We make workshop handling equipment and sell it through dealers. They ask for a self-driving flat-deck cart: a person loads it, picks a station on it and walks away.

1. Volume is 200 a year. Works cost is to stay under €3,500 each, with no more than €5,000 for tooling.
2. It carries 100 kg in crates at least 400 mm square, set anywhere on a free deck of at least 700 x 500 mm. The deck is no higher than 400 mm. A crate's centre of mass lies up to 150 mm above it.
3. Overall it is at most 1,000 mm long, 700 mm wide and 1,350 mm high, and turns on the spot within a 1,100 mm circle. Empty mass is 55 kg.
4. It drives at 1 m/s and climbs 1 in 12 ramps loaded. It must hold there if power fails.
5. It finds its way on dry indoor floors without tracks or tape, and answers our existing 470 MHz LoRa call buttons.
6. It works an 8 hour shift. The on-board supply is 25.6 V nominal, good for 350 W continuously.
7. It charges unattended within 6 hours at our existing dock. The dock gives 29.2 V and 7 A through contacts 107 and 127 mm above the floor, with infrared beacons at 190 mm. The cart must meet these heights loaded or empty.
8. An emergency stop works without software and halts the loaded cart from 1 m/s within 0.7 m on a level floor.
9. One person can push it by hand, switched on, switched off or with a flat battery. The grip takes a 200 N push.
10. Dealers replace a drive wheel, the battery or the electronics with hand tools.

# The design

**What the loads ask**

I aim at 55 kg empty, but the pieces add up to about 64 kg, so I size everything for 164 kg gross.

- Ramp: 164 x 9.81 / 12 = 134 N, plus 24 N of rolling drag (0.015), makes 158 N.
- Crate position: on a bare 780 mm deck, a 400 mm crate's centre could lie from 160 mm behind the middle of the cart to 220 mm ahead of it. A rim leaves 700 mm free and makes that 141 mm ahead.
- Dock: the contacts' height must not depend on the load. This decides the running gear.

**Six wheels, and which of them carry**

| Layout | At the brief's limits | Result |
|---|---|---|
| Driven wheels at the rear, casters in front | With the axle 270 mm behind the middle, the nose corner sweeps a 1,460 mm circle | Too wide |
| Driven wheels in the middle, all six rigid | At the foot of a 1 in 12 ramp the driven wheels hang 11 mm clear (270 / 12 / 2) | No drive |
| Load carried on sprung driven wheels | To sink only 3 mm under 981 N takes 160 N/mm a side; an 11 mm dip then unloads them | No drive |
| Body on four casters, driven wheels pressed down by springs | Height stays; the circle is 968 mm | Chosen |

The price is that grip doesn't grow with the load.

**Pressing the driven wheels down**

Each hub motor is clamped to an aluminium slider on two upright 12 mm rods. Two springs of 2.84 N/mm, compressed 26.5 mm, press with 150 N. With 47 N of wheel, motor and slider, each tyre gets about 198 N. Travel is 14 mm up and 20 mm down, ended by rubber.

The tyre stands 80 mm outside the rods. With the wheel fully up it presses with 277 N, which puts about 22 N m on the slider. Two bushings on each rod, 48 mm between centres, take it with about 230 N each. Rods, springs and slider sit in a folded 5 mm bracket, so the guide is lined up on the bench and no bearing seat is machined in the welded frame.

**Torque, grip and brakes**

| Per wheel | Needed | Available |
|---|---|---|
| Level, steady | 24 / 2 x 0.085 = 1.0 N m | 6 N m rated |
| 1 in 12, loaded | 158 / 2 x 0.085 = 6.7 N m | 6 N m rated, 18 N m peak, limited to 8 N m; above the rating only for the length of a ramp |
| Holding on 1 in 12 | 134 / 2 x 0.085 = 5.7 N m | 10 N m brake |

A 170 mm hub motor needs no reducer, and a dealer swaps it whole. At a friction of 0.5 the tyres hold 198 N, above the 158 N of the ramp. At its foot the driven wheels sink 11 mm and press with only 270 N together. With a crate flush with the nose, the front casters would carry about 1,120 N there, and the climb would ask (1,120 + 270) / 12 + 24 = 140 N, a friction of 0.52. The rim keeps the crate 79 mm further back, which takes 981 x 79 / 540 = 144 N off these casters, and itself adds 4 N: (976 + 4 + 270) / 12 + 24 = 128 N, or 0.47.

The motors' peak would spin the wheels, so the driver's torque limit is set to 8 N m each. That gives 2 x 8 / 0.085 = 188 N, more than the ramp asks and less than the tyres hold on it. At the foot they hold only 135 N and can still slip.

The brakes close by spring when current fails. The stop button cuts the contactor's coil and the brakes' current through two separate contacts. A button on the screen head frees both brakes while it is held, even with the cart switched off. For a flat battery there is a latching lever on each brake. Its switch keeps the cart from driving until the lever is set back.

**Seeing past the crates**

A lidar on top of the mast would miss low obstacles, and lower down the crates on the deck would block its view. I put it in a slot across the nose, 146 to 189 mm above the floor. The slot's back wall slants away on both sides, which leaves about 265° open.

**A frame that needs no tooling**

Moulded covers would use up the tooling money. Laser-cut, folded and welded steel needs no tools of its own at 200 a year.

The floor plate, caster beams, sills, posts and rails are welded into one frame. If a crate stands against the rim on one side, up to 981 x 150 / 400 = 368 N of it lies beyond a post, 75 mm out on average. That is 27,600 N mm on a 20 x 20 x 1.5 tube of 607 mm³, or 45 MPa.

The rim is three folded strips, 480 mm long and 15 mm high, welded to the deck at the nose and both sides. No crate is under 400 mm, so the strips can leave the corners open, and one length serves all three. Together they weigh 0.6 kg.

The handle's legs pass through the rear deck and slide over plugs on the floor plate, so a push is held at two heights. If one 27 x 1.5 leg took all 200 N, it would see 200 x 571 / 726 = 157 MPa at the deck, against a yield of 235 MPa.

| Pieces | Material | Process, and what it asks |
|---|---|---|
| Sills, posts, rails, beams | S235 tube | Sawn and drilled; straight pieces, rivet nuts for threads |
| Floor plate, rear deck, gussets | S235 sheet | Laser; flat |
| Deck | S355, 2 mm | Laser; flat, carried by the rails |
| Skirts, nose, wheel housings, rim strips | DC01, 1.2 mm; inner housing walls S235, 2 mm | Laser and bend; reliefs where folds meet |
| Guide brackets | S235, 5 mm | Laser, bend, tap |
| Sliders | 6061-T6 | Milled; saddle and both bearing bores in one set-up |
| Mast; handle halves | S235 tube | Sawn; one bend each |
| Contact block | Acetal | Milled from both faces |
| Light lenses, infrared window | Acrylic | Laser; the lenses bent hot |
| Electronics panel | 5052, 2 mm | Laser and bend; left bare to draw heat from the driver |

Hub motors with brakes, casters, guide rods, bushings, battery, driver, computer, lidar, screen and switches are bought.

**Power and leads**

350 W at 25.6 V is 13.7 A. The 30 Ah pack is rated for 40 A and feeds the driver through a 40 A fuse and a contactor. The charging strips are live only when the dock feeds their relay.

Each motor's cable leaves through its hollow shaft and hangs in a free bow under the floor, which follows the 34 mm of travel. It enters through a 40 mm hole that passes its plug. The screen's cable runs inside the mast.

**Building and servicing**

1. Weld and powder coat the frame, and the deck with its rim; set the rivet nuts.
2. Screw in the two wheel guides, then the casters, then clamp in the hub motors from below.
3. Fit the electronics panel, wired and tested beforehand.
4. Slide on the nose and the rear skirt, then fit the side skirts.
5. Lower handle, mast and screen over the plugs as one unit.
6. Fit the battery, test the stop circuit, and screw down the deck.

Six screws lift the deck off battery and electronics. With the deck off and the cart raised, a hub motor comes out downward after four screws and its plugs.

**Check against the brief**

| Target | Verdict |
|---|---|
| Cost and tooling | Not costed; sheet and tube without special tools and bought hub motors serve it, but the safety-rated scanner named below puts the €3,500 in doubt |
| 100 kg anywhere on the deck | To be tested: in a front corner of the free deck a hard stop puts 633 N on a caster rated at 785 N, and the rails pass by hand sums; the skirts' flanges under the deck need a load test |
| Free deck; deck height | Met: 700 x 500 mm inside the rim, so its strips may be welded off their places only outward; 322 mm |
| Overall size | Met: 889 mm long with the antenna folded, 600 mm wide, 1,220 mm high |
| Turning circle | Met: 968 mm |
| 55 kg empty | Missed: about 64 kg, and the scanner, contact edge and levers named below add a guessed 3.4 kg, or 2.1% of the gross; a 3 mm aluminium deck would save only 3.5 kg. Question to the buyer: may it weigh 70 kg? |
| 1 m/s | Met: the wheels reach 135 rpm, 1.2 m/s |
| 1 in 12, climb and hold | Holding met; climbing to be tested: with a crate against the rim at the nose, the foot of the ramp asks a friction of 0.47, a little less than the 0.5 assumed elsewhere. With the guessed 3.4 kg still to come on the front casters, it is (976 + 4 + 33 + 270) / 12 + 25 = 132 N, or 0.49. If the tyres slip there, stronger springs must press them down, and the casters' loads be summed anew |
| Finding its way; call buttons | To be tested: lidar and 470 MHz radio are fitted |
| 8 hours | To be tested: the converter cuts out at a tenth of the charge, and the other 691 Wh of a new pack last 8.1 hours at an estimated mean of 85 W. The scanner named below may raise that past 86 W (691 / 8); that, or the pack's ageing, then calls for a larger pack, unless the buyer allows a top-up at the dock in a break |
| 350 W | Met: the pack gives 40 A |
| Charging in 6 hours | To be tested: 30 Ah / 7 A = 4.3 hours, plus the taper |
| Dock heights | Met as built, 107, 127 and 190 mm; the squash of the caster treads under load is to be tested |
| Stop without software, within 0.7 m | The circuit is hard-wired; the distance is to be tested: 198 N on 164 kg gives 0.41 m, plus the brakes' delay |
| Pushing by hand | Missed: the cart rolls with the button held, or with a flat battery by the levers under the floor, but the button takes a hand off the grip, the levers leave the cart unbraked, and a push against the brakes lifts the rear |
| 200 N on the grip | To be tested: the legs pass, the thin rear deck and rear skirt around them are in doubt |
| Dealer service | Met with hand tools: under the deck's six screws, two hold the battery's strap and four the electronics panel; four hold a hub motor |

Trade-offs, and what must still change:

- With a crate flush with the nose, a full stop on a grippy floor would take about 166 N off rear casters that carry 155 N, so they would just lift. Nothing senses where the load stands. So the rim costs 79 mm of deck at the nose: the rear casters carry 155 + 981 x 79 / 540 = 299 N, and the stop leaves them 133 N. Downhill it is the same, as the pull that tips the cart is the brakes' 2 x 10 / 0.085 = 235 N at the floor on any slope.
- With that crate also flush with one side, one front caster would carry about 730 N, and about 810 N for an instant in a stop on the level, against a rating of 785 N. So the rim also takes 50 mm on each side: with casters 468 mm apart, it is 810 - 144 / 2 - 981 x 50 / 468 = 633 N.
- Pushing the empty cart with its brakes on starts to lift the rear at about 70 N. A hand lever under each half of the grip must replace the release button, so that a pushing hand frees both brakes and they close when it lets go. The levers' pivots and switches, and their leads through the handle, have to be worked out. With a flat battery they free nothing, and the latching levers leave the cart unbraked: loaded, it pulls down a 1 in 12 ramp with 134 - 24 = 110 N. A mechanical release on the grip, which lets the brakes close when let go, must replace the latching ones. A push without the levers still lifts the rear: a sign stuck on the mast at the grip, not drawn in the model, warns of it, and use on ramps is to be tested.
- The 75 mm casters need bevelled sills.
- The lidar is not a safety-rated person detector, so safe running among people is missed, and the body is not sealed. A safety-rated scanner must replace it and open the stop circuit, as must a contact edge round the rear and forward to the drive wheels, with a gap for the dock; docking and turning go at a crawl. The scanner needs a taller slot and may cost running time and much of the €3,500. Its type, that slot and the edge's course round the skirts have to be worked out.

**Open points**

The model that follows doesn't have the scanner, the contact edge, the levers on the grip and the mechanical brake release yet.

- Its release waits for all four.
- The weight waits for the buyer's answer.
- The cost waits for the scanner's price; if that breaks the €3,500, the buyer must say whether more is allowed.

design.py (build123d, millimetres) builds the pieces and their assembly, and ends with product, the parts list, where each made piece names the folder of its shop programs. Its other words: bodies: what moves as one, the first standing still; joins: how the copies of a body hold; joints: a tree, each at 0 in the pose drawn; stops: copies that meet at the end of a range; rolls: how it runs on the floor; springs: their two ends; cables: drawn only; order: each copy with the way it comes from, and how far; show: about six seconds of the product at work; along: threaded on before the wire is fixed; carries: the load of its use; yearly: how many are made in a year; spec: the ratings, loads, sizes and flows of such a product; drives: what moves each axis; tools: tool points with their payload. Part 1 of 3:

FILE: design.py
"""Flatbed delivery robot: four casters under the frame, two braked hub motors on sprung guides, lidar slot, push handle and screen mast.
+x is forward, +y the robot's left; the origin lies on the floor between the drive wheels."""
import math

from build123d import *


# Body
LENGTH, WIDTH, CORNER = 840, 600, 60
END_X, SIDE_Y = LENGTH / 2, WIDTH / 2
FLOOR_Z, FLOOR_T = 105, 2
BASE_Z = FLOOR_Z + FLOOR_T
SKIN, SKIN_R = 1.2, 1.2  # skirts and slot liner: sheet, inside bend radius
DECK_T, REAR_DECK_T, SEAM_X, SEAM_GAP = 2, 2.5, -360, 1
FREE_L, FREE_W, RIM_L, RIM_W, RIM_H = 700, 500, 480, 20, 15  # deck inside the rim; no crate is under 400, so the rim's strips leave the corners open
CLEAR = {3: 3.4, 4: 4.5, 5: 5.5, 6: 6.6, 8: 9}  # clearance holes, ISO 273
WIDE = {3: 4, 4: 5, 5: 6.6, 6: 7}  # holes that meet a welded or folded piece
CLINCH_HOLE = {4: 5.4}

# Welded frame
TUBE, TUBE_WALL, TUBE_R, FLAT_TUBE_W = 20, 1.5, 2, 40
POST_H = 173
SILL_TOP = BASE_Z + TUBE
RAIL_Z = SILL_TOP + POST_H
TOP_Z = RAIL_Z + TUBE  # the cross rails carry the deck directly
RAIL_TOP = TOP_Z - SKIN  # the side and front rails carry it through the skirts' flanges
DECK_Z, REAR_DECK_Z = TOP_Z + DECK_T, TOP_Z + REAR_DECK_T
SKIRT_H = TOP_Z - BASE_Z
SILL_Y, SIDE_RAIL_Y, BEAM_L = 100, 287, 556
SIDE_RAIL_X = 368  # middle of the mitre
CROSS_L = 2 * SIDE_RAIL_Y - TUBE
CASTER_X, CASTER_Y = 270, 234
NOSE_POST_X, FRONT_RAIL_X, REAR_RAIL_X = 250, 366, -358
CROSS_RAILS = [(-CASTER_X, TOP_Z), (NOSE_POST_X, TOP_Z), (FRONT_RAIL_X, RAIL_TOP)]
POSTS = [(x, s * SILL_Y) for x in (NOSE_POST_X, 0, -CASTER_X) for s in (1, -1)]
PAD_L, PAD_W, PAD_T, PAD_WAIST, WASHER_T = 94, 25, 8, (12, 48), 1.6
CORNER_T, CORNER_FACE, CORNER_LIP, LIGHT_ROOM = 2.5, 20, 32, 1  # posts behind the rear corners
RIVET_NUT_D, RIVET_NUT_L, SLOT_PLAY = 7, 10, 0.4
TUBE_PLUG_T, TUBE_PLUG_L, TUBE_PLUG_TIGHT = 1.5, 10, 0.1

# Deck screws
DECK_SIDE_X, DECK_FRONT_Y = 196, 187
DECK_SCREWS = [(x, s * y) for x, y in ((DECK_SIDE_X, SIDE_RAIL_Y), (-DECK_SIDE_X, SIDE_RAIL_Y), (NOSE_POST_X, DECK_FRONT_Y)) for s in (1, -1)]
REAR_DECK_SCREWS = [(-370, s * y) for y in (121, 270) for s in (1, -1)]
REAR_EDGE_IN, REAR_EDGE_Y = 11, 227
REAR_EDGE_SCREWS = [(REAR_EDGE_IN - END_X, s * REAR_EDGE_Y) for s in (1, -1)]

# Skirts; heights are taken from the top of the floor plate
SLOT_LOW, SLOT_HIGH, SLOT_X, SLOT_R = 39, 82, 68, 3
LIGHT_MID, LIGHT_H, LIGHT_LEG = 144, 20, 50
LENS_T, LENS_LAP, STRIP_W, STRIP_T = 3, 6, 12, 3
CORNER_GAP, LINER_GAP = 0.6, 0.5
FLANGE_W, SIDE_TOP_W, REAR_TOP_W, NOSE_TOP_W = 16, 22, 20, 62  # inward flanges
SIDE_FLANGE_X, END_FLANGE_X, REAR_FOOT_X, REAR_OUTER_X, RELIEF = (-335, 345), 236, (73, 148), 192, 1.5
WING_FLANGE, WING_SCREW = (12, 58), 46  # along each rear chamfer from its bend
SKIRT_SCREW_IN = 9
SIDE_SCREW_X, NOSE_SCREW_Y, REAR_SCREW_Y = (-325, -125, 125, 325), (-215, -70, 70, 215), (-220, -100, 100, 220)
WALL_X, WALL_Y = NOSE_POST_X + TUBE / 2, 116  # back wall of the lidar slot
WALL_SCREW_H, LINER_LIP = 60, 3

# Rear face
TAB_W, TAB_DROP, TAB_CORNER, NOTCH_W, NOTCH_L = 111, 43, 16, 142, 2
DOCK_W, DOCK_H, DOCK_MID, DOCK_PROUD, DOCK_R = 75, 66, 4, 4, 3
BLOCK_W, BLOCK_T, BLOCK_LOW, BLOCK_HIGH, BLOCK_R = 82, 10, -42, 48, 6
BOX_X, BOX_L, BOX_H, BOX_TOP_L, BOX_T = SKIN - END_X + BLOCK_T, 41, 68, 12, 2  # behind the block
DOCK_SCREW_Y, DOCK_SCREW_H, DOCK_STUD_Y, DOCK_STUD_H = 25.5, -37, 30, 43
CONTACT_L, CONTACT_W, CONTACT_T, CONTACT_SINK, CONTACT_STUD_Y = 74, 12, 3, 1, 22
CONTACT_H, CONTACT_GROOVE = (0, 20), 12.4
SONAR_H, SONAR_PITCH, SONAR_D, SONAR_HOLE, SONAR_SCREW_Y, SONAR_TAP = -19, 21, 16, 16.5, 28, 8
IR_MID, IR_W, IR_H, IR_PITCH = 83, 75, 34, (90, 52)
IR_PLATE, IR_T, IR_SPACER = (102, 64), 2, 12
JACK_H, JACK_HOLE = 146, 8.2
BOARD_T, BOARD_R, BOARD_HOLE = 1.6, 3, 3.2

# Lidar
LIDAR_X, LIDAR_BASE, LIDAR_D, LIDAR_H, LIDAR_PITCH = 368, 77, 70, 39, 58
LIDAR_WELL, WELL_DEPTH, WELL_W, WELL_FOOT, WELL_L = 81, 14, 92, 16, 76
LIDAR_SOCKET_Z, LIDAR_SOCKET_L = 5, 5
LIDAR_Z = BASE_Z + SLOT_LOW - WELL_DEPTH

# Handle, mast and head
MAST_X, MAST_W, MAST_D, MAST_L = -402, 56, 28, 753
HANDLE_D, HANDLE_WALL, HANDLE_R, HANDLE_Y, HANDLE_Z = 27, 1.5, 42, 170, 894
PLUG_FLANGE, PLUG_L, PLUG_PLAY, PLUG_CONE, PLUG_TAP = 4, 34, 0.4, (2, 6), 16
LEG_GAP, LEG_HOLE, LEG_WASHER = 3, 14, (23, 8.4, 4)  # a leg may end 3 high or low and 3 off its place
LEG_Z = BASE_Z + PLUG_FLANGE + LEG_GAP
GUSSET_H, GUSSET_T, GUSSET_TIP, SIDE_GUSSET_W, FRONT_GUSSET_W = 95, 3, 2, 34, 25
FOOT_X, FOOT_W, FOOT_L, FOOT_T = -398.5, 37, 324, 3  # plate under the rear deck, from leg to leg
LEAN = 32
HEAD_W, HEAD_H, HEAD_D, HEAD_R, HEAD_T, HEAD_BLEND = 240, 154, 50, 30, 1.5, 1.2
HEAD_MAST = 28  # middle of the mast behind the head's face
BAND_SEAM, LUG_W, LUG_L, LUG_T, SEAT_L, SEAT_W, SEAT_T, SEAT_HOLE = 0.1, 19, 120, 4, 176, 45, 4, 23
GLASS_W, GLASS_H, SCREEN_BACK, SCREEN_PITCH, SCREEN_EAR = 170, 106, 14, (184, 92), 1.2
SCREEN_STUD_L = 6  # welded to the back of the bezel
USB_Y, USB_Z, USB_PLUG_L = -15, -22, 25  # mouth of the screen's USB-C socket, and the stiff length of its plug
COVER_GAP, COVER_PITCH = 0.6, (212, 104)
VENT_L, VENT_W, VENT_PITCH, VENTS, SPEAKER_PITCH = 84, 4, 12, 6, (100, 36)
STOP_AT, STOP_HOLE, STOP_TRAVEL, STOP_DEPTH = (-400, -92), 22.3, 4, 40
POWER_AT, POWER_HOLE, POWER_DEPTH = (-400, 96), 19.2, 34
RELEASE_BACK, RELEASE_HOLE, RELEASE_TRAVEL, RELEASE_DEPTH = 29, 16.2, 2, 32  # button in the head's left side that frees the brakes while it is held
ANTENNA_AT, ANTENNA_HOLE, ANTENNA_TURN = (-404, 71), 6.5, 152
WHIP_Z, WHIP_L, WHIP_TONGUE, WHIP_PIN = 7, 72, 4, 2
GROMMET_HOLE, GROMMET_BORE, GROMMET_D, GROMMET_LIP, GROMMET_BARB = 16, 13, 19, 1.5, 0.4
THICK_CABLE, BRAKE_CABLE, HEAD_BORE = 7, 3.5, 11  # motor and screen cables; leads of brakes and release button; the head's grommet

# Drive wheels
WHEEL_D, TYRE_W, RIM_D, TRACK = 170, 48, 134, 500
AXLE_Z, WHEEL_Y = WHEEL_D / 2, TRACK / 2
HUB_SCREW_R, HUB_SCREWS, HUB_SCREW_TURN, HUB_CAP_D = 59, 6, 4, 85
SHAFT_D, SHAFT_AF, SHAFT_BORE, SHAFT_OUT, SHAFT_FLATS = 17, 15, 9, 102, 52
HUB_BEARING_D, HUB_BEARING_W, HUB_BEARING_AT = 35, 10, (-26, 12)  # 6003
STATOR_D, STACK, TEETH, MAGNETS, ROTOR_BORE = 102, 26, 27, 30, 110
AIR_GAP, POLE_T, BACK_IRON_T, HUB_TAP = 0.5, 2.5, 3, 7.5  # the cover's threads end above the back iron
BACK_IRON_D = STATOR_D + 2 * (AIR_GAP + POLE_T + BACK_IRON_T)

# Spring-applied brake on the inner face of each hub motor
BRAKE_D, BRAKE_BACK, BRAKE_HUB_D, BRAKE_HUB_L, BRAKE_AIR = 90, -57, 30, 3, 0.1
MAGNET_L, ARMATURE_T, DISC_T, COUNTER_T = 17.6, 4, 5, 3
COIL_D, COIL_L, DISC_D, DISC_AF, PILLAR_R, PILLAR_D = (44, 70), 13, 74, 28, 41, 6
LEVER_L, LEVER_T, LEVER_TURN, LEVER_SWITCH = 70, 2.5, 30, (14, 18, 10)

# Suspension: the body stands on its four casters. Each drive wheel slides on two rods, and two springs and its own weight press it down with 198 N,
# wherever the load stands; in a dip of 10 it keeps 140 N. Both together stay under two thirds of the empty weight
BUMP, DROOP = 14, 20  # the crest of a 10 % ramp asks 13.4, the foot of a 14 % one 18.7
SLIDER_L, SLIDER_W, SLIDER_H, SADDLE_L, SADDLE_H = 108, 40, 80, 52, 20
CLAMP_L, CLAMP_GAP, CAP_PITCH, CAP_TAP, SEAT_PLAY = 50, 0.5, (32, 22), 14, 0.1
CLAMP_FACE = CLAMP_GAP - SHAFT_AF / 2
AXLE_Y = WHEEL_Y + BRAKE_BACK - BRAKE_HUB_L - SLIDER_W / 2  # the brake's hub stops on the slider
ROD_D, ROD_L, ROD_PITCH, ROD_TAP, ROD_HOLE = 12, 165, 80, 15, 14
LINEAR_D, LINEAR_L, LINEAR_PLAY, LINEAR_FLOOR, SLEEVE_D, SLEEVE_L = 21, 30, 0.02, 3, 20, 18  # two LM12UU on each rod, in H7
BUFFER_D, BUFFER_H, BUFFER_STUD, DROOP_RING, SPRING_WASHER = 25, 10, 10, (22, ROD_D, 5), (24, 13, 2.5)
LINEAR_Z = AXLE_Z + CLAMP_FACE + LINEAR_FLOOR
ROD_Z = AXLE_Z + CLAMP_FACE - DROOP - DROOP_RING[2]
ROD_TOP = ROD_Z + ROD_L
SPRING_WIRE, SPRING_D, SPRING_COILS, SPRING_FREE = 2, 18, 14, 83  # 2.84 N/mm, 75 N as fitted
SPRING_Z = LINEAR_Z + 2 * LINEAR_L + SLEEVE_L + SPRING_WASHER[2]
SPRING_L = ROD_TOP - SPRING_Z
GUIDE_T, GUIDE_W, GUIDE_REACH, GUIDE_PITCH, GUIDE_SCREW_Z = 5, 108, 14, (86, 62), 165
GUIDE_SLOT, GUIDE_WINDOW = ((27, 76), (12, 110)), ((13, 124), (33, 196))  # half width and height of their lower and upper corners
STOP_BAR_L, STOP_BAR_Y = 80, SILL_Y + TUBE / 2

# Wheel housings and cable entries
HOUSING_X, HOUSING_Y, HOUSING_FOOT, HOUSING_KNEE, INNER_WALL_T = 98, (140, 283.5), 8, (77, 144), 2
ARCH_Y, ARCH_Z, ARCH_HALF, ARCH_HOLE = (HOUSING_Y[0] + INNER_WALL_T, HOUSING_Y[1] - SKIN), ROD_TOP + GUIDE_T + SKIN, 60, 13
STOP_BAR_Z = (AXLE_Z + SADDLE_H + BUFFER_H + BUMP, ARCH_Z)  # over the buffer; over the guide bracket
ENTRIES, ENTRY_HOLE, ENTRY_BORES = [(-55, s * 62) for s in (1, -1)], 40, ((-5, THICK_CABLE), (8, BRAKE_CABLE))  # the motor's 34 x 12 plug passes the hole

# Casters
CASTER_D, CASTER_W, TRAIL, CASTER_PLATE, CASTER_PITCH, CASTER_T = 75, 30, 32, (64, 92), (45, 74), 3
CASTER_AXLE = CASTER_D / 2 - FLOOR_Z
FORK_IN, FORK_T, CROWN_D, DUST_CAP_D, DUST_CAP_T = 34, 2.5, 62, 36, 2
CASTERS = [(sx * CASTER_X, sy * CASTER_Y) for sx in (1, -1) for sy in (1, -1)]

# Battery and electronics
BATTERY, BATTERY_X, VOLTS, CHARGE_VOLTS = (181, 154, 167), 130, 25.6, 29.2
TRAY_T, TRAY_H, TRAY_PLAY, TRAY_EAR, TRAY_STUD_X, TRAY_WINDOW = 1.5, 18, 2, 30, 100, (130, 104)
BATTERY_TOP = BASE_Z + TRAY_T + BATTERY[2]
STRAP_W, STRAP_IN, STRAP_FOOT_Y, FOAM_T, FOAM_FITTED, FOAM_L = 30, 172, 110, 10, 7, 140
FUSE_AT, FUSE_PITCH, FUSE_POSTS = (150, -138), 70, [(18, 0), (-18, 10), (-18, -10)]  # from the battery, to the contactor, to the control board
IMU_AT, IMU_PITCH = (-40, 0), 46
PANEL_X, PANEL, PANEL_T, PANEL_EDGE, PANEL_PITCH_X, PANEL_POST = -173, (168, 540), 2, 11, 140, 12
PANEL_LOW = SILL_TOP + PANEL_POST
PANEL_Z = PANEL_LOW + PANEL_T
DRIVER_Y, DRIVER_PITCH = 0, (140, 72)
DRIVER_SOCKETS = {"motor": (40, 34), "brake": (13, 10), "supply": (-10, 26), "enable": (-30, 8), "CAN": (-45, 14)}  # place and length
DRIVER_ROW = 38
COMPUTER_Y, COMPUTER_PITCH = 184, (80, 124)
RADIO_Y, RADIO_PITCH = 76, 82
CONVERTER_AT, CONVERTER_PITCH = (-32, -100), 70
CONTACTOR_AT, PRECHARGE_AT, CONTACTOR_PITCH, PRECHARGE_POSTS = (42, -100), (8, -100), 56, 16
BOARD, BOARD_Y, BOARD_PITCH, BOARD_POST = (150, 120), -208, (140, 110), 10
BOARD_Z = PANEL_LOW + BOARD_POST
BOARD_SOCKETS = {  # middle of each socket on the control board; only the two for the lights, and the two for the brakes, take the same plug
    "battery": (52, 50), "contactor": (60, 30), "enable": (64, 14), "converter": (-32, 8), "CAN": (-41, -31), "inertial": (14, -52), "right lights": (-20, -52),
    "left lights": (-67, -42), "computer": (-54, -33), "radio": (-67, -22), "infrared": (-54, -14), "switch": (-54, 5), "sonar": (-67, 14), "socket": (-54, 22), "stop": (-67, 31), "dock": (-58, 45),
    "release": (-49, -50), "left brake": (68, -17), "right brake": (68, -37), "brake outputs": (47, -47)}
IR_SOCKET = (0, -22)
LANE_X, LANE_PITCH, LANES, CLIP_H, CLIP_BORE, RUN_Y, LOGIC_RUN_Y = -327, 5, 11, 5.2, 5.6, 120, 130  # the loom behind the rear casters; the runs beside the sills

UP = (Align.CENTER, Align.CENTER, Align.MIN)
DOWN = (Align.CENTER, Align.CENTER, Align.MAX)
CUT = Mode.SUBTRACT


def grid(pitch, centre=(0, 0)):
    """The four corners of a rectangular hole pattern."""
    return [(centre[0] + sx * pitch[0] / 2, centre[1] + sy * pitch[1] / 2) for sx in (1, -1) for sy in (1, -1)]


SIDE_SCREWS = [(x, s * (SIDE_Y - SKIRT_SCREW_IN)) for s in (1, -1) for x in SIDE_SCREW_X]
NOSE_SCREWS = [(END_X - SKIRT_SCREW_IN, y) for y in NOSE_SCREW_Y]
REAR_SCREWS = [(SKIRT_SCREW_IN - END_X, y) for y in REAR_SCREW_Y]
LEGS = [(MAST_X, s * HANDLE_Y) for s in (1, -1)]
CASTER_BOLTS = [p for c in CASTERS for p in grid(CASTER_PITCH, c)]
WING_SCREWS = [((WING_SCREW + SKIRT_SCREW_IN) / math.sqrt(2) - END_X, s * (SIDE_Y - CORNER + (WING_SCREW - SKIRT_SCREW_IN) / math.sqrt(2))) for s in (1, -1)]
ROD_HOLES = [(s * ROD_PITCH / 2, 0) for s in (1, -1)]
RODS = [(x, s * AXLE_Y) for s in (1, -1) for x, _ in ROD_HOLES]
GUIDE_SCREWS = grid(GUIDE_PITCH, (0, GUIDE_SCREW_Z))
TRAY_STUDS = [(BATTERY_X + s * TRAY_STUD_X, 0) for s in (1, -1)]
FUSE_STUDS = [(FUSE_AT[0] + s * FUSE_PITCH / 2, FUSE_AT[1]) for s in (1, -1)]
IMU_STUDS = [(IMU_AT[0], IMU_AT[1] + s * IMU_PITCH / 2) for s in (1, -1)]
FLOOR_STUDS = FUSE_STUDS + IMU_STUDS
LIDAR_SCREWS = grid((LIDAR_PITCH, LIDAR_PITCH), (LIDAR_X, 0))
PANEL_SCREWS = grid((PANEL_PITCH_X, 2 * SILL_Y))
STRAP_SCREWS = [(BATTERY_X, s * SILL_Y) for s in (1, -1)]
UNIT_SCREWS = [*grid(DRIVER_PITCH, (0, DRIVER_Y)), *grid(COMPUTER_PITCH, (0, COMPUTER_Y)), *[(s * RADIO_PITCH / 2, RADIO_Y) for s in (1, -1)],
               *[(x, y + s * pitch / 2) for (x, y), pitch in ((CONVERTER_AT, CONVERTER_PITCH), (CONTACTOR_AT, CONTACTOR_PITCH), (PRECHARGE_AT, CONTACTOR_PITCH)) for s in (1, -1)]]
BOARD_HOLES = [*grid(BOARD_PITCH), *[(0, s * BOARD_PITCH[1] / 2) for s in (1, -1)], *[(s * BOARD_PITCH[0] / 2, 0) for s in (1, -1)]]
BOARD_POSTS = [(x, BOARD_Y + y) for x, y in BOARD_HOLES]
CONTACT_STUDS = [(s * CONTACT_STUD_Y, h) for h in CONTACT_H for s in (1, -1)]


def holes(places, d):
    """Round holes in the sketch that is open."""
    with Locations(*places):
        Circle(d / 2, mode=CUT)


def bent(line, t=SKIN, r=SKIN_R):
    """Section of a bent sheet: t thick to the left of the line, with the inside radius r."""
    points = [Vector(p) for p in line]
    ways = [(b - a).normalized() for a, b in zip(points, points[1:])]
    lefts = [Vector(-w.Y, w.X) for w in ways]
    others = [p + (m + n) * t / (1 + m.dot(n)) for p, m, n in zip(points, [lefts[0], *lefts], [*lefts, lefts[-1]])]
    with BuildSketch() as section:
        Polygon(*points, *reversed(others), align=None)
        for p, q, a, b in zip(points[1:], others[1:], ways, ways[1:]):
            left = a.cross(b).Z > 0
            fillet(section.vertices().sort_by_distance(p)[0], r + t * left)
            fillet(section.vertices().sort_by_distance(q)[0], r + t * (not left))
    return section.sketch


def flange(x0, x1, z, width, top=False, wall=Location()):
    """On the wall that is being built: an inward flange at its lower or upper edge, with a relief at each end."""
    with Locations(wall * Pos((x0 + x1) / 2, 0, z)):
        Box(x1 - x0 + 2 * RELIEF, 4 * SKIN, 2 * (SKIN + SKIN_R + 0.7), mode=CUT)
    line = [(width, z), (0, z), (0, z - 6)] if top else [(0, z + 6), (0, z), (width, z)]
    extrude(wall * (Plane.YZ.offset(x0) * bent(line)), x1 - x0, dir=wall.x_axis.direction)


def drill_down(places, d, z, depth):
    """Upright holes in the piece that is being built, from z down."""
    with Locations(*[(x, y, z) for x, y in places]):
        Cylinder(d / 2, depth, align=DOWN, mode=CUT)


def lead_in(places, d, z, way=1, size=0.5):
    """Chamfers the mouths of upright holes in the face at z, which looks up (1) or down (-1)."""
    with Locations(*[Location((x, y, z), (0 if way > 0 else 180, 0, 0)) for x, y in places]):
        Cone(d / 2, d / 2 + size, size, align=DOWN, mode=CUT)


def tube_section(w, h):
    with BuildSketch() as section:
        RectangleRounded(w, h, TUBE_R)
        RectangleRounded(w - 2 * TUBE_WALL, h - 2 * TUBE_WALL, TUBE_R - TUBE_WALL, mode=CUT)
    return section.sketch


def tube_along_x(length, w=TUBE):
    extrude(Plane.YZ * tube_section(w, TUBE), length / 2, both=True)


def outline():
    """The body in plan."""
    with BuildSketch() as plan:
        Rectangle(LENGTH, WIDTH)
        chamfer(plan.vertices(), CORNER)
    return plan.sketch


# Frame

def make_floor_plate():
    with BuildPart() as part:
        with BuildSketch() as plan:
            add(outline())
            with Locations((-END_X, 0)):
                Rectangle(2 * NOTCH_L, NOTCH_W, mode=CUT)
                Rectangle(2 * (END_X + BOX_X + 1), BLOCK_W + 3, mode=CUT)  # for the contact block and the dock box
                Rectangle(2 * (END_X + BOX_X + BOX_L) + SLOT_PLAY, BLOCK_W + SLOT_PLAY, mode=CUT)
            with Locations(*[(0, s * sum(ARCH_Y) / 2) for s in (1, -1)]):  # under the wheel housings
                RectangleRounded(2 * (HOUSING_X - SKIN), ARCH_Y[1] - ARCH_Y[0], 2, mode=CUT)
            holes(CASTER_BOLTS, CLEAR[8])
            holes(LEGS, LEG_HOLE)
            holes(SIDE_SCREWS + NOSE_SCREWS + REAR_SCREWS + WING_SCREWS, WIDE[4])
            holes(ENTRIES, ENTRY_HOLE)
            holes(TRAY_STUDS, 5)
            holes(FLOOR_STUDS, 4)
            holes(LIDAR_SCREWS, 8)  # the lidar's screws are reached through these
        extrude(amount=FLOOR_T)
    return part.part


PAD_TAPPED = [((0, s * CASTER_PITCH[1] / 2), 8) for s in (1, -1)]


def make_caster_pad():  # its straight side lies along a caster beam
    with BuildPart() as part:
        with BuildSketch():
            RectangleRounded(PAD_W, PAD_L, 3)
            with Locations((PAD_W / 2, 0)):
                RectangleRounded(2 * (PAD_W - PAD_WAIST[0]), PAD_WAIST[1], 6, mode=CUT)
            for place, d in PAD_TAPPED:
                holes([place], d)
        extrude(amount=PAD_T)
    return part.part


def make_caster_beam():
    with BuildPart() as part:
        tube_along_x(BEAM_L)
    return part.part


SILL_L = 2 * CASTER_X - TUBE
SILL_HOLES = [(x, 0) for x in (PANEL_X - PANEL_PITCH_X / 2, PANEL_X + PANEL_PITCH_X / 2, BATTERY_X)]


def make_sill():
    with BuildPart() as part:
        tube_along_x(SILL_L)
        drill_down(SILL_HOLES, RIVET_NUT_D, TUBE / 2, TUBE / 2)
    return part.part


POST_HOLES = [(WALL_SCREW_H - TUBE - POST_H / 2, 0)]  # takes a rivet nut in the front posts, vents the others


def make_post():
    with BuildPart() as part:
        tube_along_x(POST_H)
        drill_down(POST_HOLES, RIVET_NUT_D, TUBE / 2, TUBE / 2)
    return part.part


SIDE_RAIL_HOLES = [(s * DECK_SIDE_X, 0) for s in (1, -1)]


def make_side_rail():
    with BuildPart() as part:
        tube_along_x(2 * SIDE_RAIL_X + 2 * TUBE)
        for s in (1, -1):
            split(bisect_by=Plane((s * SIDE_RAIL_X, 0, 0), z_dir=(s, 1, 0)), keep=Keep.BOTTOM)
        drill_down(SIDE_RAIL_HOLES, RIVET_NUT_D, TUBE / 2, TUBE / 2)
    return part.part


CROSS_NUT_HOLES = [(s * DECK_FRONT_Y, 0) for s in (1, -1)]


def make_cross_rail():  # one drilling for all three rails
    with BuildPart() as part:
        tube_along_x(CROSS_L)
        drill_down(CROSS_NUT_HOLES, RIVET_NUT_D, TUBE / 2, TUBE / 2)
    return part.part


VENT_HOLES, VENT_HOLE = [(0, 0)], 4


def make_middle_rail():
    with BuildPart() as part:
        tube_along_x(CROSS_L, FLAT_TUBE_W)
        drill_down(VENT_HOLES, VENT_HOLE, TUBE / 2, TUBE / 2)
    return part.part


REAR_RAIL_HOLES = [(y, REAR_RAIL_X - x) for x, y in REAR_DECK_SCREWS]


def make_rear_rail():
    with BuildPart() as part:
        tube_along_x(CROSS_L, FLAT_TUBE_W)
        drill_down(REAR_RAIL_HOLES, RIVET_NUT_D, TUBE / 2, TUBE / 2)
    return part.part


def make_stop_bar():  # leads the push of a buffer or a guide bracket into a post
    with BuildPart() as part:
        tube_along_x(STOP_BAR_L)
    return part.part


CORNER_H = RAIL_TOP - TUBE - BASE_Z
CORNER_ALONG, CORNER_IN = Vector(1, 0).rotate(Axis.Z, 22.5), Vector(0, 1).rotate(Axis.Z, 22.5)


def make_left_corner_post():  # backs the edges of rear skirt and side skirt from floor to rail; its lip bridges the light
    """Own axes: the origin in the corner between the skirts' insides, y inward along its bisector."""
    heel = CORNER_ALONG * CORNER_FACE
    tip = heel + CORNER_IN * CORNER_LIP
    with BuildPart() as part:
        extrude(bent([(-heel.X, heel.Y), (0, 0), (heel.X, heel.Y), (tip.X, tip.Y)], CORNER_T, CORNER_T), CORNER_H, dir=(0, 0, 1))
        with Locations(*[Location((0, 0, LIGHT_MID), (0, 0, s * 22.5)) for s in (1, -1)]):
            Box(4 * CORNER_FACE, 2 * (LENS_T + 2 * STRIP_T + LIGHT_ROOM), LIGHT_H + 2 * (LENS_LAP + LIGHT_ROOM), mode=CUT)
    return part.part


def make_right_corner_post():
    with BuildPart() as part:
        add(make_left_corner_post())
        mirror(about=Plane.YZ, mode=Mode.REPLACE)
    return part.part


def housing_line():
    """A wheel housing from the side, front to rear; its knees pass between the lifted tyre and the lidar slot."""
    half = [(HOUSING_X, BASE_Z), (HOUSING_X, BASE_Z + HOUSING_FOOT), HOUSING_KNEE, (ARCH_HALF, ARCH_Z)]
    return [*half, *[(-x, z) for x, z in reversed(half)]]


def make_housing_arch():
    """Own axes: y up from the floor, z outward from the middle of the robot."""
    with BuildPart() as part:
        extrude(Plane.XY.offset(ARCH_Y[0]) * bent(housing_line()), ARCH_Y[1] - ARCH_Y[0], dir=(0, 0, 1))
        with Locations(*[(x, ARCH_Z, AXLE_Y) for x, _ in ROD_HOLES]):  # the heads of the rods' screws find these
            Cylinder(ARCH_HOLE / 2, 4 * SKIN, rotation=(90, 0, 0), mode=CUT)
    return part.part


def housing_side():
    line = housing_line()
    with BuildSketch() as side:
        Polygon(*line, align=None)
        for corner in line[1:-1]:
            fillet(side.vertices().sort_by_distance(corner)[0], SKIN_R + SKIN * (corner[1] != HOUSING_KNEE[1]))
    return side.sketch


def make_inner_housing_wall():  # carries the guide bracket
    with BuildPart() as part:
        with BuildSketch():
            add(housing_side())
            with Locations((0, STOP_BAR_Z[0] + TUBE / 2)):
                RectangleRounded(TUBE + SLOT_PLAY, TUBE + SLOT_PLAY, TUBE_R, mode=CUT)
            holes(GUIDE_SCREWS, WIDE[6])
        extrude(amount=INNER_WALL_T)
    return part.part


def make_outer_housing_wall():
    with BuildPart() as part:
        extrude(housing_side(), SKIN, dir=(0, 0, 1))
    return part.part


def make_dock_box():  # shuts in the sonar and the contacts' studs; its side walls take the dock's push into the floor plate
    half, bend, front_h = BLOCK_W / 2, 2 * BOX_T + 1, -BLOCK_LOW + 6
    with BuildPart() as part:
        extrude(Plane.YZ * bent([(-half, bend), (-half, 0), (half, 0), (half, bend)], BOX_T, BOX_T), BOX_L - bend, dir=(1, 0, 0))
        extrude(Plane.XZ * bent([(0, 0), (BOX_L, 0), (BOX_L, bend)], BOX_T, BOX_T), half - bend, both=True)
        for s in (1, -1):
            with BuildSketch(Plane.XZ.offset(s * half)):
                Polygon((0, bend), (BOX_L, bend), (BOX_L, front_h), (BOX_TOP_L, BOX_H), (0, BOX_H), align=None)
            extrude(amount=-s * BOX_T)
        with Locations((BOX_L - BOX_T / 2, 0, bend)):
            Box(BOX_T, BLOCK_W - 2 * (BOX_T + LINER_GAP), front_h - bend, align=UP)
    return part.part


# Deck and skirts

def make_deck():
    with BuildPart() as part:
        with BuildSketch():
            add(outline())
            with Locations((SEAM_X + SEAM_GAP, 0)):
                Rectangle(LENGTH, 2 * WIDTH, align=(Align.MAX, Align.CENTER), mode=CUT)
            holes(DECK_SCREWS, WIDE[5])
        extrude(amount=DECK_T)
    return part.part


def make_rim_strip():  # keeps crates off the nose and the sides
    with BuildPart() as part:
        line = [(RIM_W / 2, 0), (RIM_W / 2, RIM_H), (-RIM_W / 2, RIM_H), (-RIM_W / 2, 0)]
        extrude(Plane.YZ * bent(line), RIM_L / 2, both=True)
    return part.part


def make_rear_deck():
    with BuildPart() as part:
        with BuildSketch():
            add(outline())
            with Locations((SEAM_X, 0)):
                Rectangle(LENGTH, 2 * WIDTH, align=(Align.MIN, Align.CENTER), mode=CUT)
            holes(REAR_DECK_SCREWS, WIDE[5])
            holes(REAR_EDGE_SCREWS, WIDE[4])
            holes(LEGS, HANDLE_D + 0.4)
            holes([(MAST_X, 0)], GROMMET_D)  # room for the barb of the grommet in the mast foot
            holes([STOP_AT], STOP_HOLE)  # IEC 60947-5-1, 22 mm
            holes([POWER_AT], POWER_HOLE)
            holes([ANTENNA_AT], ANTENNA_HOLE)  # SMA bulkhead
        extrude(amount=REAR_DECK_T)
    return part.part


# A wall's own axes: x along it, y inward, z up from the floor plate.

def side_skirt():
    half = END_X - CORNER - CORNER_GAP
    with BuildPart() as part:
        with BuildSketch(Plane.XZ):
            Rectangle(2 * half, SKIRT_H, align=(Align.CENTER, Align.MIN))
            with Locations((SLOT_X, SLOT_LOW)):
                RectangleRounded(END_X, SLOT_HIGH - SLOT_LOW, SLOT_R, align=Align.MIN, mode=CUT)
            with Locations((END_X - CORNER, LIGHT_MID), (CORNER - END_X, LIGHT_MID)):
                Rectangle(2 * LIGHT_LEG, LIGHT_H, mode=CUT)
        extrude(amount=-SKIN)
        flange(*SIDE_FLANGE_X, 0, FLANGE_W)
        flange(*SIDE_FLANGE_X, SKIRT_H, SIDE_TOP_W, top=True)
        drill_down([(x, SKIRT_SCREW_IN) for x in SIDE_SCREW_X], CLINCH_HOLE[4], SKIN, SKIN)
        drill_down([(s * DECK_SIDE_X, SIDE_Y - SIDE_RAIL_Y) for s in (1, -1)], WIDE[5], SKIRT_H, SKIN)
    return part.part


def make_right_skirt():
    return side_skirt()


def make_left_skirt():
    with BuildPart() as part:
        add(side_skirt())
        mirror(about=Plane.XZ, mode=Mode.REPLACE)
    return part.part


def end_wall(low, high):
    """An end face with its two chamfers."""
    flat, wing = SIDE_Y - CORNER, CORNER - CORNER_GAP
    extrude(Plane.XY.offset(low) * bent([(-flat - wing, wing), (-flat, 0), (flat, 0), (flat + wing, wing)]), high - low, dir=(0, 0, 1))


def light_slots():
    inner = SIDE_Y - CORNER - LIGHT_LEG
    with Locations(*[(s * (inner + CORNER), 0, LIGHT_MID) for s in (1, -1)]):
        Box(2 * CORNER, 4 * CORNER, LIGHT_H, mode=CUT)


def make_rear_skirt():
    with BuildPart() as part:
        end_wall(0, SKIRT_H)
        with BuildSketch(Plane.XZ) as tab:
            Rectangle(TAB_W, TAB_DROP, align=(Align.CENTER, Align.MAX))
            chamfer(tab.vertices().group_by(Axis.Y)[0], TAB_CORNER)
        extrude(amount=-SKIN)
        light_slots()
        for s in (1, -1):
            outer = sorted((s * REAR_OUTER_X, s * END_FLANGE_X))
            flange(*sorted(s * x for x in REAR_FOOT_X), 0, FLANGE_W)
            flange(*outer, 0, FLANGE_W)
            flange(*outer, SKIRT_H, REAR_TOP_W, top=True)
            flange(*sorted(s * x for x in WING_FLANGE), 0, FLANGE_W, wall=Location((s * (SIDE_Y - CORNER), 0, 0), (0, 0, s * 45)))
        with BuildSketch(Plane.XZ):
            with Locations((0, DOCK_MID)):
                RectangleRounded(DOCK_W + 0.6, DOCK_H + 0.6, DOCK_R)
            with Locations((0, IR_MID)):
                RectangleRounded(IR_W, IR_H, 1)
            with Locations(*grid(IR_PITCH, (0, IR_MID)), (DOCK_SCREW_Y, DOCK_SCREW_H), (-DOCK_SCREW_Y, DOCK_SCREW_H)):
                Circle(CLEAR[3] / 2)
            with Locations(*DOCK_STUDS):
                Circle(4 / 2)  # flush studs, painted over
            with Locations((0, JACK_H)):
                Circle(JACK_HOLE / 2)
        extrude(amount=-SKIN, mode=CUT)
        drill_down([(y, END_X + x) for x, y in REAR_SCREWS + WING_SCREWS], CLINCH_HOLE[4], SKIN, SKIN)
        drill_down([(y, REAR_EDGE_IN) for _, y in REAR_EDGE_SCREWS], CLINCH_HOLE[4], SKIRT_H, SKIN)
    return part.part


def make_upper_nose():
    with BuildPart() as part:
        end_wall(SLOT_HIGH, SKIRT_H)
        light_slots()
        flange(-END_FLANGE_X, END_FLANGE_X, SKIRT_H, NOSE_TOP_W, top=True)
    return part.part


def make_lower_nose():
    with BuildPart() as part:
        end_wall(0, SLOT_LOW)
        flange(-END_FLANGE_X, END_FLANGE_X, 0, FLANGE_W)
        drill_down([(y, SKIRT_SCREW_IN) for y in NOSE_SCREW_Y], CLINCH_HOLE[4], SKIN, SKIN)
    return part.part


LINER_Y = SIDE_Y - SKIN - LINER_GAP


def liner_plan():
    """Floor and roof of the lidar slot: from the skirts back to just behind the slot's wall."""
    front, slant = END_X - SKIN, END_X + SIDE_Y - CORNER - SKIN * math.sqrt(2)
    half = [(WALL_X, WALL_Y - LINER_LIP), (SLOT_X - LINER_LIP, LINER_Y - SKIN), (SLOT_X - LINER_LIP, LINER_Y), (slant - LINER_Y, LINER_Y), (front, slant - front)]
    with BuildSketch() as plan:
        Polygon(*reversed(half), *[(x, -y) for x, y in half], align=None)
        fillet(plan.vertices().group_by(Axis.X)[-1], SKIN_R)
    return plan.sketch


def make_slot_floor():
    with BuildPart() as part:
        with BuildSketch():
            add(liner_plan())
            with Locations((LIDAR_X, 0)):
                RectangleRounded(LIDAR_WELL, LIDAR_WELL, 10, mode=CUT)
        extrude(amount=SKIN)
    return part.part


def make_slot_roof():
    with BuildPart() as part:
        extrude(liner_plan(), SKIN, dir=(0, 0, 1))
    return part.part


def make_slot_wall():
    with BuildPart() as part:
        tip = LINER_Y - SKIN
        extrude(bent([(SLOT_X, tip), (WALL_X, WALL_Y), (WALL_X, -WALL_Y), (SLOT_X, -tip)]), SLOT_HIGH - SLOT_LOW, dir=(0, 0, 1))
        with Locations(*[(WALL_X, s * SILL_Y, WALL_SCREW_H - SLOT_LOW) for s in (1, -1)]):
            Cylinder(WIDE[5] / 2, 4 * SKIN, rotation=(0, 90, 0), mode=CUT)
    return part.part


def make_lidar_bracket():
    top, foot = WELL_DEPTH - 2 * SKIN, WELL_W / 2 + WELL_FOOT
    with BuildPart() as part:
        line = [(-foot, top), (-WELL_W / 2, top), (-WELL_W / 2, -SKIN), (WELL_W / 2, -SKIN), (WELL_W / 2, top), (foot, top)]
        extrude(Plane.YZ * bent(line), WELL_L / 2, both=True)
        drill_down(grid((LIDAR_PITCH, LIDAR_PITCH)), CLEAR[3], 0, SKIN)
    return part.part


def corner_line(inset, leg):
    """A body corner in plan, inset from the skirts' outside; the origin is where end face and side would meet."""
    k = inset * math.tan(math.radians(22.5))
    return [(-CORNER - leg, inset), (-CORNER - k, inset), (-inset, CORNER + k), (-inset, CORNER + leg)]


def make_light_lens():
    with BuildPart() as part:
        extrude(bent(corner_line(SKIN, LIGHT_LEG + LENS_LAP), LENS_T, 2 * LENS_T), LIGHT_H / 2 + LENS_LAP, both=True)
    return part.part


def make_light_strip():
    with BuildPart() as part:
        extrude(bent(corner_line(SKIN + LENS_T, LIGHT_LEG - 4), STRIP_T, 2 * LENS_T - STRIP_T), STRIP_W / 2, both=True)
        with Locations((-CORNER - LIGHT_LEG + 4, SKIN + LENS_T, 0)):
            Box(8, 2 * STRIP_T, STRIP_W, align=(Align.MIN, Align.MIN, Align.CENTER))  # keyed sockets, in and out
    return part.part


# Rear face; these pieces' own axes: x across, y up, z into the body, but out of it for the charging socket

def make_infrared_window():
    with BuildPart() as part:
        with BuildSketch():
            RectangleRounded(*IR_PLATE, BOARD_R)
            holes(grid(IR_PITCH), CLEAR[3])
        extrude(amount=IR_T)
    return part.part


def make_infrared_board():
    with BuildPart() as part:
        with BuildSketch():
            RectangleRounded(*IR_PLATE, BOARD_R)
            holes(grid(IR_PITCH), BOARD_HOLE)
        extrude(amount=BOARD_T)
    return part.part


DOCK_FACE = -SKIN - DOCK_PROUD
SONAR_HOLES = [(s * SONAR_PITCH / 2, SONAR_H) for s in (1, -1)]
SONAR_SCREWS = [(s * SONAR_SCREW_Y, SONAR_H) for s in (1, -1)]
DOCK_SCREWS = [(s * DOCK_SCREW_Y, DOCK_SCREW_H) for s in (1, -1)]
DOCK_STUDS = [(s * DOCK_STUD_Y, DOCK_STUD_H) for s in (1, -1)]


def make_contact_block():
    with BuildPart() as part:
        with BuildSketch():
            with Locations((0, (BLOCK_LOW + BLOCK_HIGH) / 2)):
                RectangleRounded(BLOCK_W, BLOCK_HIGH - BLOCK_LOW, BLOCK_R)
        extrude(amount=BLOCK_T)
        with BuildSketch():
            with Locations((0, DOCK_MID)):
                RectangleRounded(DOCK_W, DOCK_H, DOCK_R)
        extrude(amount=DOCK_FACE)
        with Locations(*[(0, h, DOCK_FACE) for h in CONTACT_H]):
            Box(BLOCK_W, CONTACT_GROOVE, CONTACT_SINK, align=UP, mode=CUT)
        through = BLOCK_T - DOCK_FACE
        drill_down(CONTACT_STUDS, CLEAR[4], BLOCK_T, through)
        drill_down(SONAR_HOLES, SONAR_HOLE, BLOCK_T, through)
        drill_down(DOCK_STUDS, CLEAR[4], BLOCK_T, BLOCK_T)
        drill_down(DOCK_SCREWS, 3, BLOCK_T, BLOCK_T)
        drill_down(SONAR_SCREWS, 3, BLOCK_T, SONAR_TAP)
    return part.part


def make_contact_strip():
    with BuildPart() as part:
        with BuildSketch():
            RectangleRounded(CONTACT_L, CONTACT_W, 1.5)
            holes([(s * CONTACT_STUD_Y, 0) for s in (1, -1)], 4)
        extrude(amount=CONTACT_T)
    return part.part


def make_sonar():
    with BuildPart() as part:
        with BuildSketch():
            RectangleRounded(2 * SONAR_SCREW_Y + 10, 20, 2)
            holes([(x, 0) for x, _ in SONAR_SCREWS], CLEAR[3])
        extrude(amount=BOARD_T)
        with Locations(*[(x, 0) for x, _ in SONAR_HOLES]):
            Cylinder(SONAR_D / 2, BLOCK_T - DOCK_FACE, align=DOWN)
        with Locations(*[(x, 0, DOCK_FACE - BLOCK_T) for x, _ in SONAR_HOLES]):
            Cylinder(SONAR_D / 2 - 2, 2, align=UP, mode=CUT)
        with Locations((0, 0, BOARD_T)):
            Box(12, 6, 7, align=UP)  # keyed socket
    return part.part


def make_charging_socket():
    with BuildPart() as part:
        Cylinder(5, 2, align=UP)
        Cylinder(4, 8, align=DOWN)
        Cylinder(3.25, 13, align=DOWN)
        drill_down([(0, 0)], 5.7, 2, 9)
        with Locations((0, 0, -7)):
            Cylinder(1, 8, align=UP)
    return part.part


# Handle, mast and head

def make_mast():
    with BuildPart() as part:
        extrude(tube_section(MAST_D, MAST_W), MAST_L + MAST_D)
        split(bisect_by=Plane((0, 0, MAST_L), z_dir=(math.sin(math.radians(LEAN)), 0, math.cos(math.radians(LEAN)))), keep=Keep.BOTTOM)
    return part.part


HANDLE_RISE, HANDLE_RUN = HANDLE_Z - LEG_Z, HANDLE_Y - MAST_W / 2


def make_handle():
    """One half of the hoop; its leg goes on through the rear deck and slides over a plug on the floor plate"""
    with BuildPart() as part:
        with BuildLine(Plane.XZ):
            FilletPolyline((0, 0), (0, HANDLE_RISE), (HANDLE_RUN, HANDLE_RISE), radius=HANDLE_R)
        with BuildSketch():
            Circle(HANDLE_D / 2)
            Circle(HANDLE_D / 2 - HANDLE_WALL, mode=CUT)
        sweep()
    return part.part


PLUG_D = HANDLE_D - 2 * HANDLE_WALL - PLUG_PLAY


def make_handle_plug():  # holds a leg sideways only; the handle's weight rests on the rear deck
    with BuildPart() as part:
        with BuildSketch(Plane.XZ):
            Polygon((0, 0), (HANDLE_D / 2, 0), (HANDLE_D / 2, PLUG_FLANGE), (PLUG_D / 2, PLUG_FLANGE), (PLUG_D / 2, PLUG_L - PLUG_CONE[1]), (PLUG_D / 2 - PLUG_CONE[0], PLUG_L), (0, PLUG_L), align=None)
        revolve(axis=Axis.Z)
        drill_down([(0, 0)], 8, PLUG_TAP, PLUG_TAP)
    return part.part


def make_mast_foot():
    with BuildPart() as part:
        with BuildSketch():
            with Locations((FOOT_X, 0)):
                Rectangle(FOOT_W, FOOT_L)
            holes(LEGS, HANDLE_D + 0.4)
            holes([(MAST_X, 0)], GROMMET_HOLE)
            holes([STOP_AT], STOP_HOLE)
            holes([POWER_AT], POWER_HOLE)
            holes([ANTENNA_AT], ANTENNA_HOLE)
        extrude(amount=FOOT_T)
    return part.part


def gusset(width):
    with BuildPart() as part:
        with BuildSketch():
            Polygon((0, 0), (width, 0), (width, GUSSET_TIP), (GUSSET_TIP, GUSSET_H), (0, GUSSET_H), align=None)
        extrude(amount=GUSSET_T)
    return part.part


def make_side_gusset():
    return gusset(SIDE_GUSSET_W)


def make_front_gusset():
    return gusset(FRONT_GUSSET_W)


# The head's own axes: x across, y up its face, z out of its face.
COVER_Z = HEAD_T - HEAD_D
LUG_X = COVER_PITCH[0] / 2
LUG_TAPPED = [((0, s * COVER_PITCH[1] / 2), 3) for s in (1, -1)]


def head_outline(inset=0.0):
    RectangleRounded(HEAD_W - 2 * inset, HEAD_H - 2 * inset, HEAD_R - inset)


def make_head_bezel():
    with BuildPart() as part:
        with BuildSketch():
            head_outline()
            RectangleRounded(GLASS_W + 0.8, GLASS_H + 0.8, 2, mode=CUT)
        extrude(amount=HEAD_T)
        fillet(part.faces().sort_by(Axis.Z)[-1].outer_wire().edges(), HEAD_BLEND)
    return part.part


def make_head_band():
    with BuildPart() as part:
        with BuildSketch():
            head_outline()
            RectangleRounded(HEAD_W - 2 * HEAD_T, HEAD_H - 2 * HEAD_T, HEAD_R - HEAD_T, mode=CUT)
            with Locations((0, -HEAD_H / 2)):
                Rectangle(BAND_SEAM, 4 * HEAD_T, mode=CUT)
        extrude(amount=HEAD_D - HEAD_T)
        with BuildSketch(Plane.XZ.offset(HEAD_H / 2)):  # the cable's way from the mast
            with Locations((0, HEAD_D - HEAD_MAST)):
                Circle(GROMMET_HOLE / 2)
        extrude(amount=-HEAD_T, mode=CUT)
        with BuildSketch(Plane.YZ.offset(-HEAD_W / 2)):  # release button
            with Locations((0, HEAD_D - RELEASE_BACK)):
                Circle(RELEASE_HOLE / 2)
        extrude(amount=HEAD_T, mode=CUT)
    return part.part


def make_head_seat():  # stiffens the band over the mast
    with BuildPart() as part:
        with BuildSketch():
            Rectangle(SEAT_L, SEAT_W, align=(Align.CENTER, Align.MIN))
            holes([(0, HEAD_MAST - HEAD_T)], SEAT_HOLE)
        extrude(amount=SEAT_T)
    return part.part


def make_head_lug():
    with BuildPart() as part:
        with BuildSketch():
            with Locations((-LUG_X, 0)):
                head_outline(HEAD_T)
            with Locations((HEAD_W / 2 - HEAD_T - LUG_X - LUG_W, 0)):
                Rectangle(2 * LUG_W, LUG_L, align=(Align.MIN, Align.CENTER), mode=Mode.INTERSECT)
            for place, d in LUG_TAPPED:
                holes([place], d)
        extrude(amount=LUG_T)
    return part.part


def make_head_cover():
    with BuildPart() as part:
        with BuildSketch():
            head_outline(HEAD_T + COVER_GAP)
            with GridLocations(0, VENT_PITCH, 1, VENTS):
                SlotOverall(VENT_L, VENT_W, mode=CUT)
            holes(grid(COVER_PITCH), WIDE[3])
            holes(grid(SPEAKER_PITCH), 3)  # flush studs, painted over
        extrude(amount=HEAD_T)
    return part.part

def make_touchscreen():
    with BuildPart() as part:
        with BuildSketch(Plane.XY.offset(-0.3)):
            RectangleRounded(GLASS_W, GLASS_H, 2)
        extrude(amount=0.3 - SCREEN_BACK)
        with Locations((0, 0, -0.3)):
            Box(154, 86, 0.2, align=DOWN, mode=CUT)  # visible area
        with BuildSketch(Plane.XY.offset(-HEAD_T)):  # mounting frame and sockets
            RectangleRounded(SCREEN_PITCH[0] + 10, GLASS_H + 8, 4)
            holes(grid(SCREEN_PITCH), CLEAR[3])
        extrude(amount=-SCREEN_EAR)
        with Locations((0, 0, -SCREEN_BACK)):
            Box(120, 56, 4, align=DOWN)
            with Locations((72, 0)):
                Box(20, 14, 10, align=DOWN)  # speaker
        with Locations((0, USB_Y, USB_Z)):
            Box(20, 14, 8, align=(Align.CENTER, Align.MIN, Align.CENTER))
    return part.part


def make_speaker():
    with BuildPart() as part:
        with BuildSketch():
            RectangleRounded(SPEAKER_PITCH[0] + 10, SPEAKER_PITCH[1] + 12, 5)
            holes(grid(SPEAKER_PITCH), CLEAR[3])
        extrude(amount=2)
        with BuildSketch(Plane.XY.offset(2)):
            RectangleRounded(88, 42, 10)
        extrude(amount=15)
        with BuildSketch():
            SlotOverall(80, 36)
        extrude(amount=4, mode=CUT)
    return part.part


def panel_switch(thread, bezel_d, bezel_h, depth):
    """A round switch on the piece that is being built: bezel above z = 0, threaded barrel and contacts below."""
    Cylinder(bezel_d / 2, bezel_h, align=UP)
    Cylinder(thread / 2, 16, align=DOWN)
    Cylinder(thread / 2 - 1, depth - SOCKET_H, align=DOWN)
    Box(12, 9, depth, align=DOWN)  # keyed socket


def make_stop_switch():
    with BuildPart() as part:
        panel_switch(22, 26, 3, STOP_DEPTH)
        drill_down([(0, 0)], 14.2, 3, 6 + STOP_TRAVEL)
    return part.part


def make_stop_button():
    with BuildPart() as part:
        with Locations((0, 0, 3 + STOP_TRAVEL)):
            Cylinder(15, 10, align=UP)
            fillet(part.edges().group_by(Axis.Z)[-1], 6)
            Cylinder(7, 6 + STOP_TRAVEL, align=DOWN)
    return part.part


def make_power_switch():
    with BuildPart() as part:
        panel_switch(19, 22, 2, POWER_DEPTH)
        with BuildSketch(Plane.XY.offset(2)):
            Circle(8)
            Circle(6.5, mode=CUT)
        extrude(amount=-0.5, mode=CUT)
    return part.part


def make_release_switch():
    with BuildPart() as part:
        panel_switch(16, 18, 1.5, RELEASE_DEPTH)
        drill_down([(0, 0)], 12.2, 1.5, 6 + RELEASE_TRAVEL)
    return part.part


def make_release_button():  # flush with its bezel, so that nothing leans on it
    with BuildPart() as part:
        with Locations((0, 0, 1.5)):
            Cylinder(6, 6, align=DOWN)
    return part.part


def make_antenna():
    """The whip's knuckle on its bulkhead socket."""
    with BuildPart() as part:
        Cylinder(3, 12, align=DOWN)
        Cylinder(4.5, 12, align=UP)
        fillet(part.edges().group_by(Axis.Z)[-1], 3)
        with Locations((0, 0, WHIP_Z)):
            Box(12, WHIP_TONGUE + 0.2, 9, align=Align.CENTER, mode=CUT)
            Box(12, WHIP_TONGUE + 0.2, 9, align=UP, mode=CUT)
            Cylinder(WHIP_PIN / 2, 7, rotation=(90, 0, 0))
    return part.part


def make_antenna_whip():
    """Folded flat for carriage; it stands upright at work. Own origin: its hinge."""
    with BuildPart() as part:
        with BuildSketch(Plane.XZ):
            Circle(3.5)
            Rectangle(6, 6, align=(Align.MIN, Align.CENTER))
            Circle(WHIP_PIN / 2, mode=CUT)
        extrude(amount=WHIP_TONGUE / 2, both=True)
        with Locations(Location((6, 0, 0), (0, 90, 0))):
            Cone(4, 2.8, WHIP_L - 6, align=UP)
    return part.part


def grommet(sheet, bore, lip=GROMMET_LIP):
    with BuildPart() as part:
        Cylinder(GROMMET_D / 2, lip, align=DOWN)
        Cylinder(GROMMET_HOLE / 2, sheet, align=UP)
        with Locations((0, 0, sheet)):
            Cone(GROMMET_HOLE / 2 + GROMMET_BARB, GROMMET_HOLE / 2 - GROMMET_BARB, 3, align=UP)
        drill_down([(0, 0)], GROMMET_BORE, sheet + 3, sheet + 3)
        drill_down([(0, 0)], bore, 0, lip)
        Box(GROMMET_D, 3, 20, align=(Align.MIN, Align.CENTER, Align.CENTER), mode=CUT)  # slit
    return part.part


def make_mast_grommet():
    return grommet(FOOT_T, GROMMET_BORE)


def make_head_grommet():  # its collar lines the hole in the head's seat
    return grommet(HEAD_T, HEAD_BORE, SEAT_T + 0.5)


def make_floor_grommet():  # laid round motor cable and brake lead once their plugs are through the floor
    with BuildPart() as part:
        Cylinder(ENTRY_HOLE / 2 + 3, 2, align=DOWN)
        Cylinder(ENTRY_HOLE / 2, FLOOR_T, align=UP)
        with Locations((0, 0, FLOOR_T)):
            Cone(ENTRY_HOLE / 2 + 2 * GROMMET_BARB, ENTRY_HOLE / 2 - 2 * GROMMET_BARB, 3, align=UP)
        for x, d in ENTRY_BORES:
            drill_down([(x, 0)], d, FLOOR_T + 3, FLOOR_T + 5)
        with Locations((ENTRY_BORES[0][0], 0)):
            Box(ENTRY_HOLE, 0.3, 20, align=(Align.MIN, Align.CENTER, Align.CENTER), mode=CUT)  # slit
    return part.part


# Suspension

GUIDE_BACK = ARCH_Y[0] - AXLE_Y


def make_guide_bracket():
    """Own axes: x along the robot, y outward from the rods, z up from the floor. The motor's shaft and cable pass between its two lower tongues."""
    low, high = ROD_Z - GUIDE_T, ROD_TOP + GUIDE_T
    with BuildPart() as part:
        extrude(Plane.YZ * bent([(GUIDE_REACH, high), (GUIDE_BACK, high), (GUIDE_BACK, low), (GUIDE_REACH, low)], GUIDE_T, GUIDE_T), GUIDE_W / 2, both=True)
        with BuildSketch(Plane.XZ) as openings:
            for half in (((GUIDE_SLOT[0][0], 0), *GUIDE_SLOT), GUIDE_WINDOW):
                Polygon(*half, *[(-x, z) for x, z in reversed(half)], align=None)
            fillet(openings.vertices(), GUIDE_T)
            with Locations(*GUIDE_SCREWS):
                Circle(6 / 2)
        extrude(amount=SLIDER_W, both=True, mode=CUT)
        fillet(part.edges().filter_by(Axis.Z).group_by(Axis.Y)[-1], 10)
        drill_down(ROD_HOLES, CLEAR[6], high, high - low)
    return part.part


CAP_SCREWS = grid(CAP_PITCH)
SLIDER_TOP = CLAMP_FACE + SLIDER_H


def make_slider():
    """Own axes: x along the robot, y along the motor's shaft, z up from the shaft's middle."""
    with BuildPart() as part:
        with Locations((0, 0, CLAMP_FACE)):
            Box(SLIDER_L, SLIDER_W, SLIDER_H, align=UP)
        with Locations((0, 0, SADDLE_H)):  # room for buffer and stop bar
            Box(SADDLE_L, SLIDER_W, SLIDER_H, align=UP, mode=CUT)
        with Locations((0, 0, SHAFT_AF / 2)):  # seat of the motor's shaft, 17 with flats 15 across
            Box(SHAFT_D + SEAT_PLAY, SLIDER_W, SLIDER_H, align=DOWN, mode=CUT)
        chamfer(part.edges().filter_by(Axis.Y).group_by(Axis.Z)[0].sort_by(Axis.X)[1:3], 0.5)
        drill_down(ROD_HOLES, LINEAR_D, SLIDER_TOP, SLIDER_H - LINEAR_FLOOR)
        drill_down(ROD_HOLES, ROD_HOLE, SLIDER_TOP, SLIDER_H)
        lead_in(ROD_HOLES, LINEAR_D, SLIDER_TOP)
        drill_down(CAP_SCREWS, 6, CLAMP_FACE + CAP_TAP, CAP_TAP)
        drill_down([(0, 0)], 6, SADDLE_H, SADDLE_H)  # buffer
    return part.part


def make_clamp_cap():
    with BuildPart() as part:
        with BuildSketch():
            RectangleRounded(CLAMP_L, SLIDER_W, 3)
            holes(CAP_SCREWS, CLEAR[6])
        extrude(amount=PAD_T)
    return part.part


def sleeve(outer, inner, z0, z1):
    with BuildPart() as part:
        with Locations((0, 0, z0)):
            Cylinder(outer / 2, z1 - z0, align=UP)
            Cylinder(inner / 2, z1 - z0, align=UP, mode=CUT)
    return part.part


def washer(outer, inner, thick):
    return sleeve(outer, inner, 0, thick)


def make_linear_bearing():  # its balls are left out
    with BuildPart() as part:
        Cylinder((LINEAR_D - LINEAR_PLAY) / 2, LINEAR_L, align=UP)
        chamfer(part.edges().filter_by(GeomType.CIRCLE), 0.5)
        drill_down([(0, 0)], ROD_D + 0.05, LINEAR_L, LINEAR_L)
    return part.part
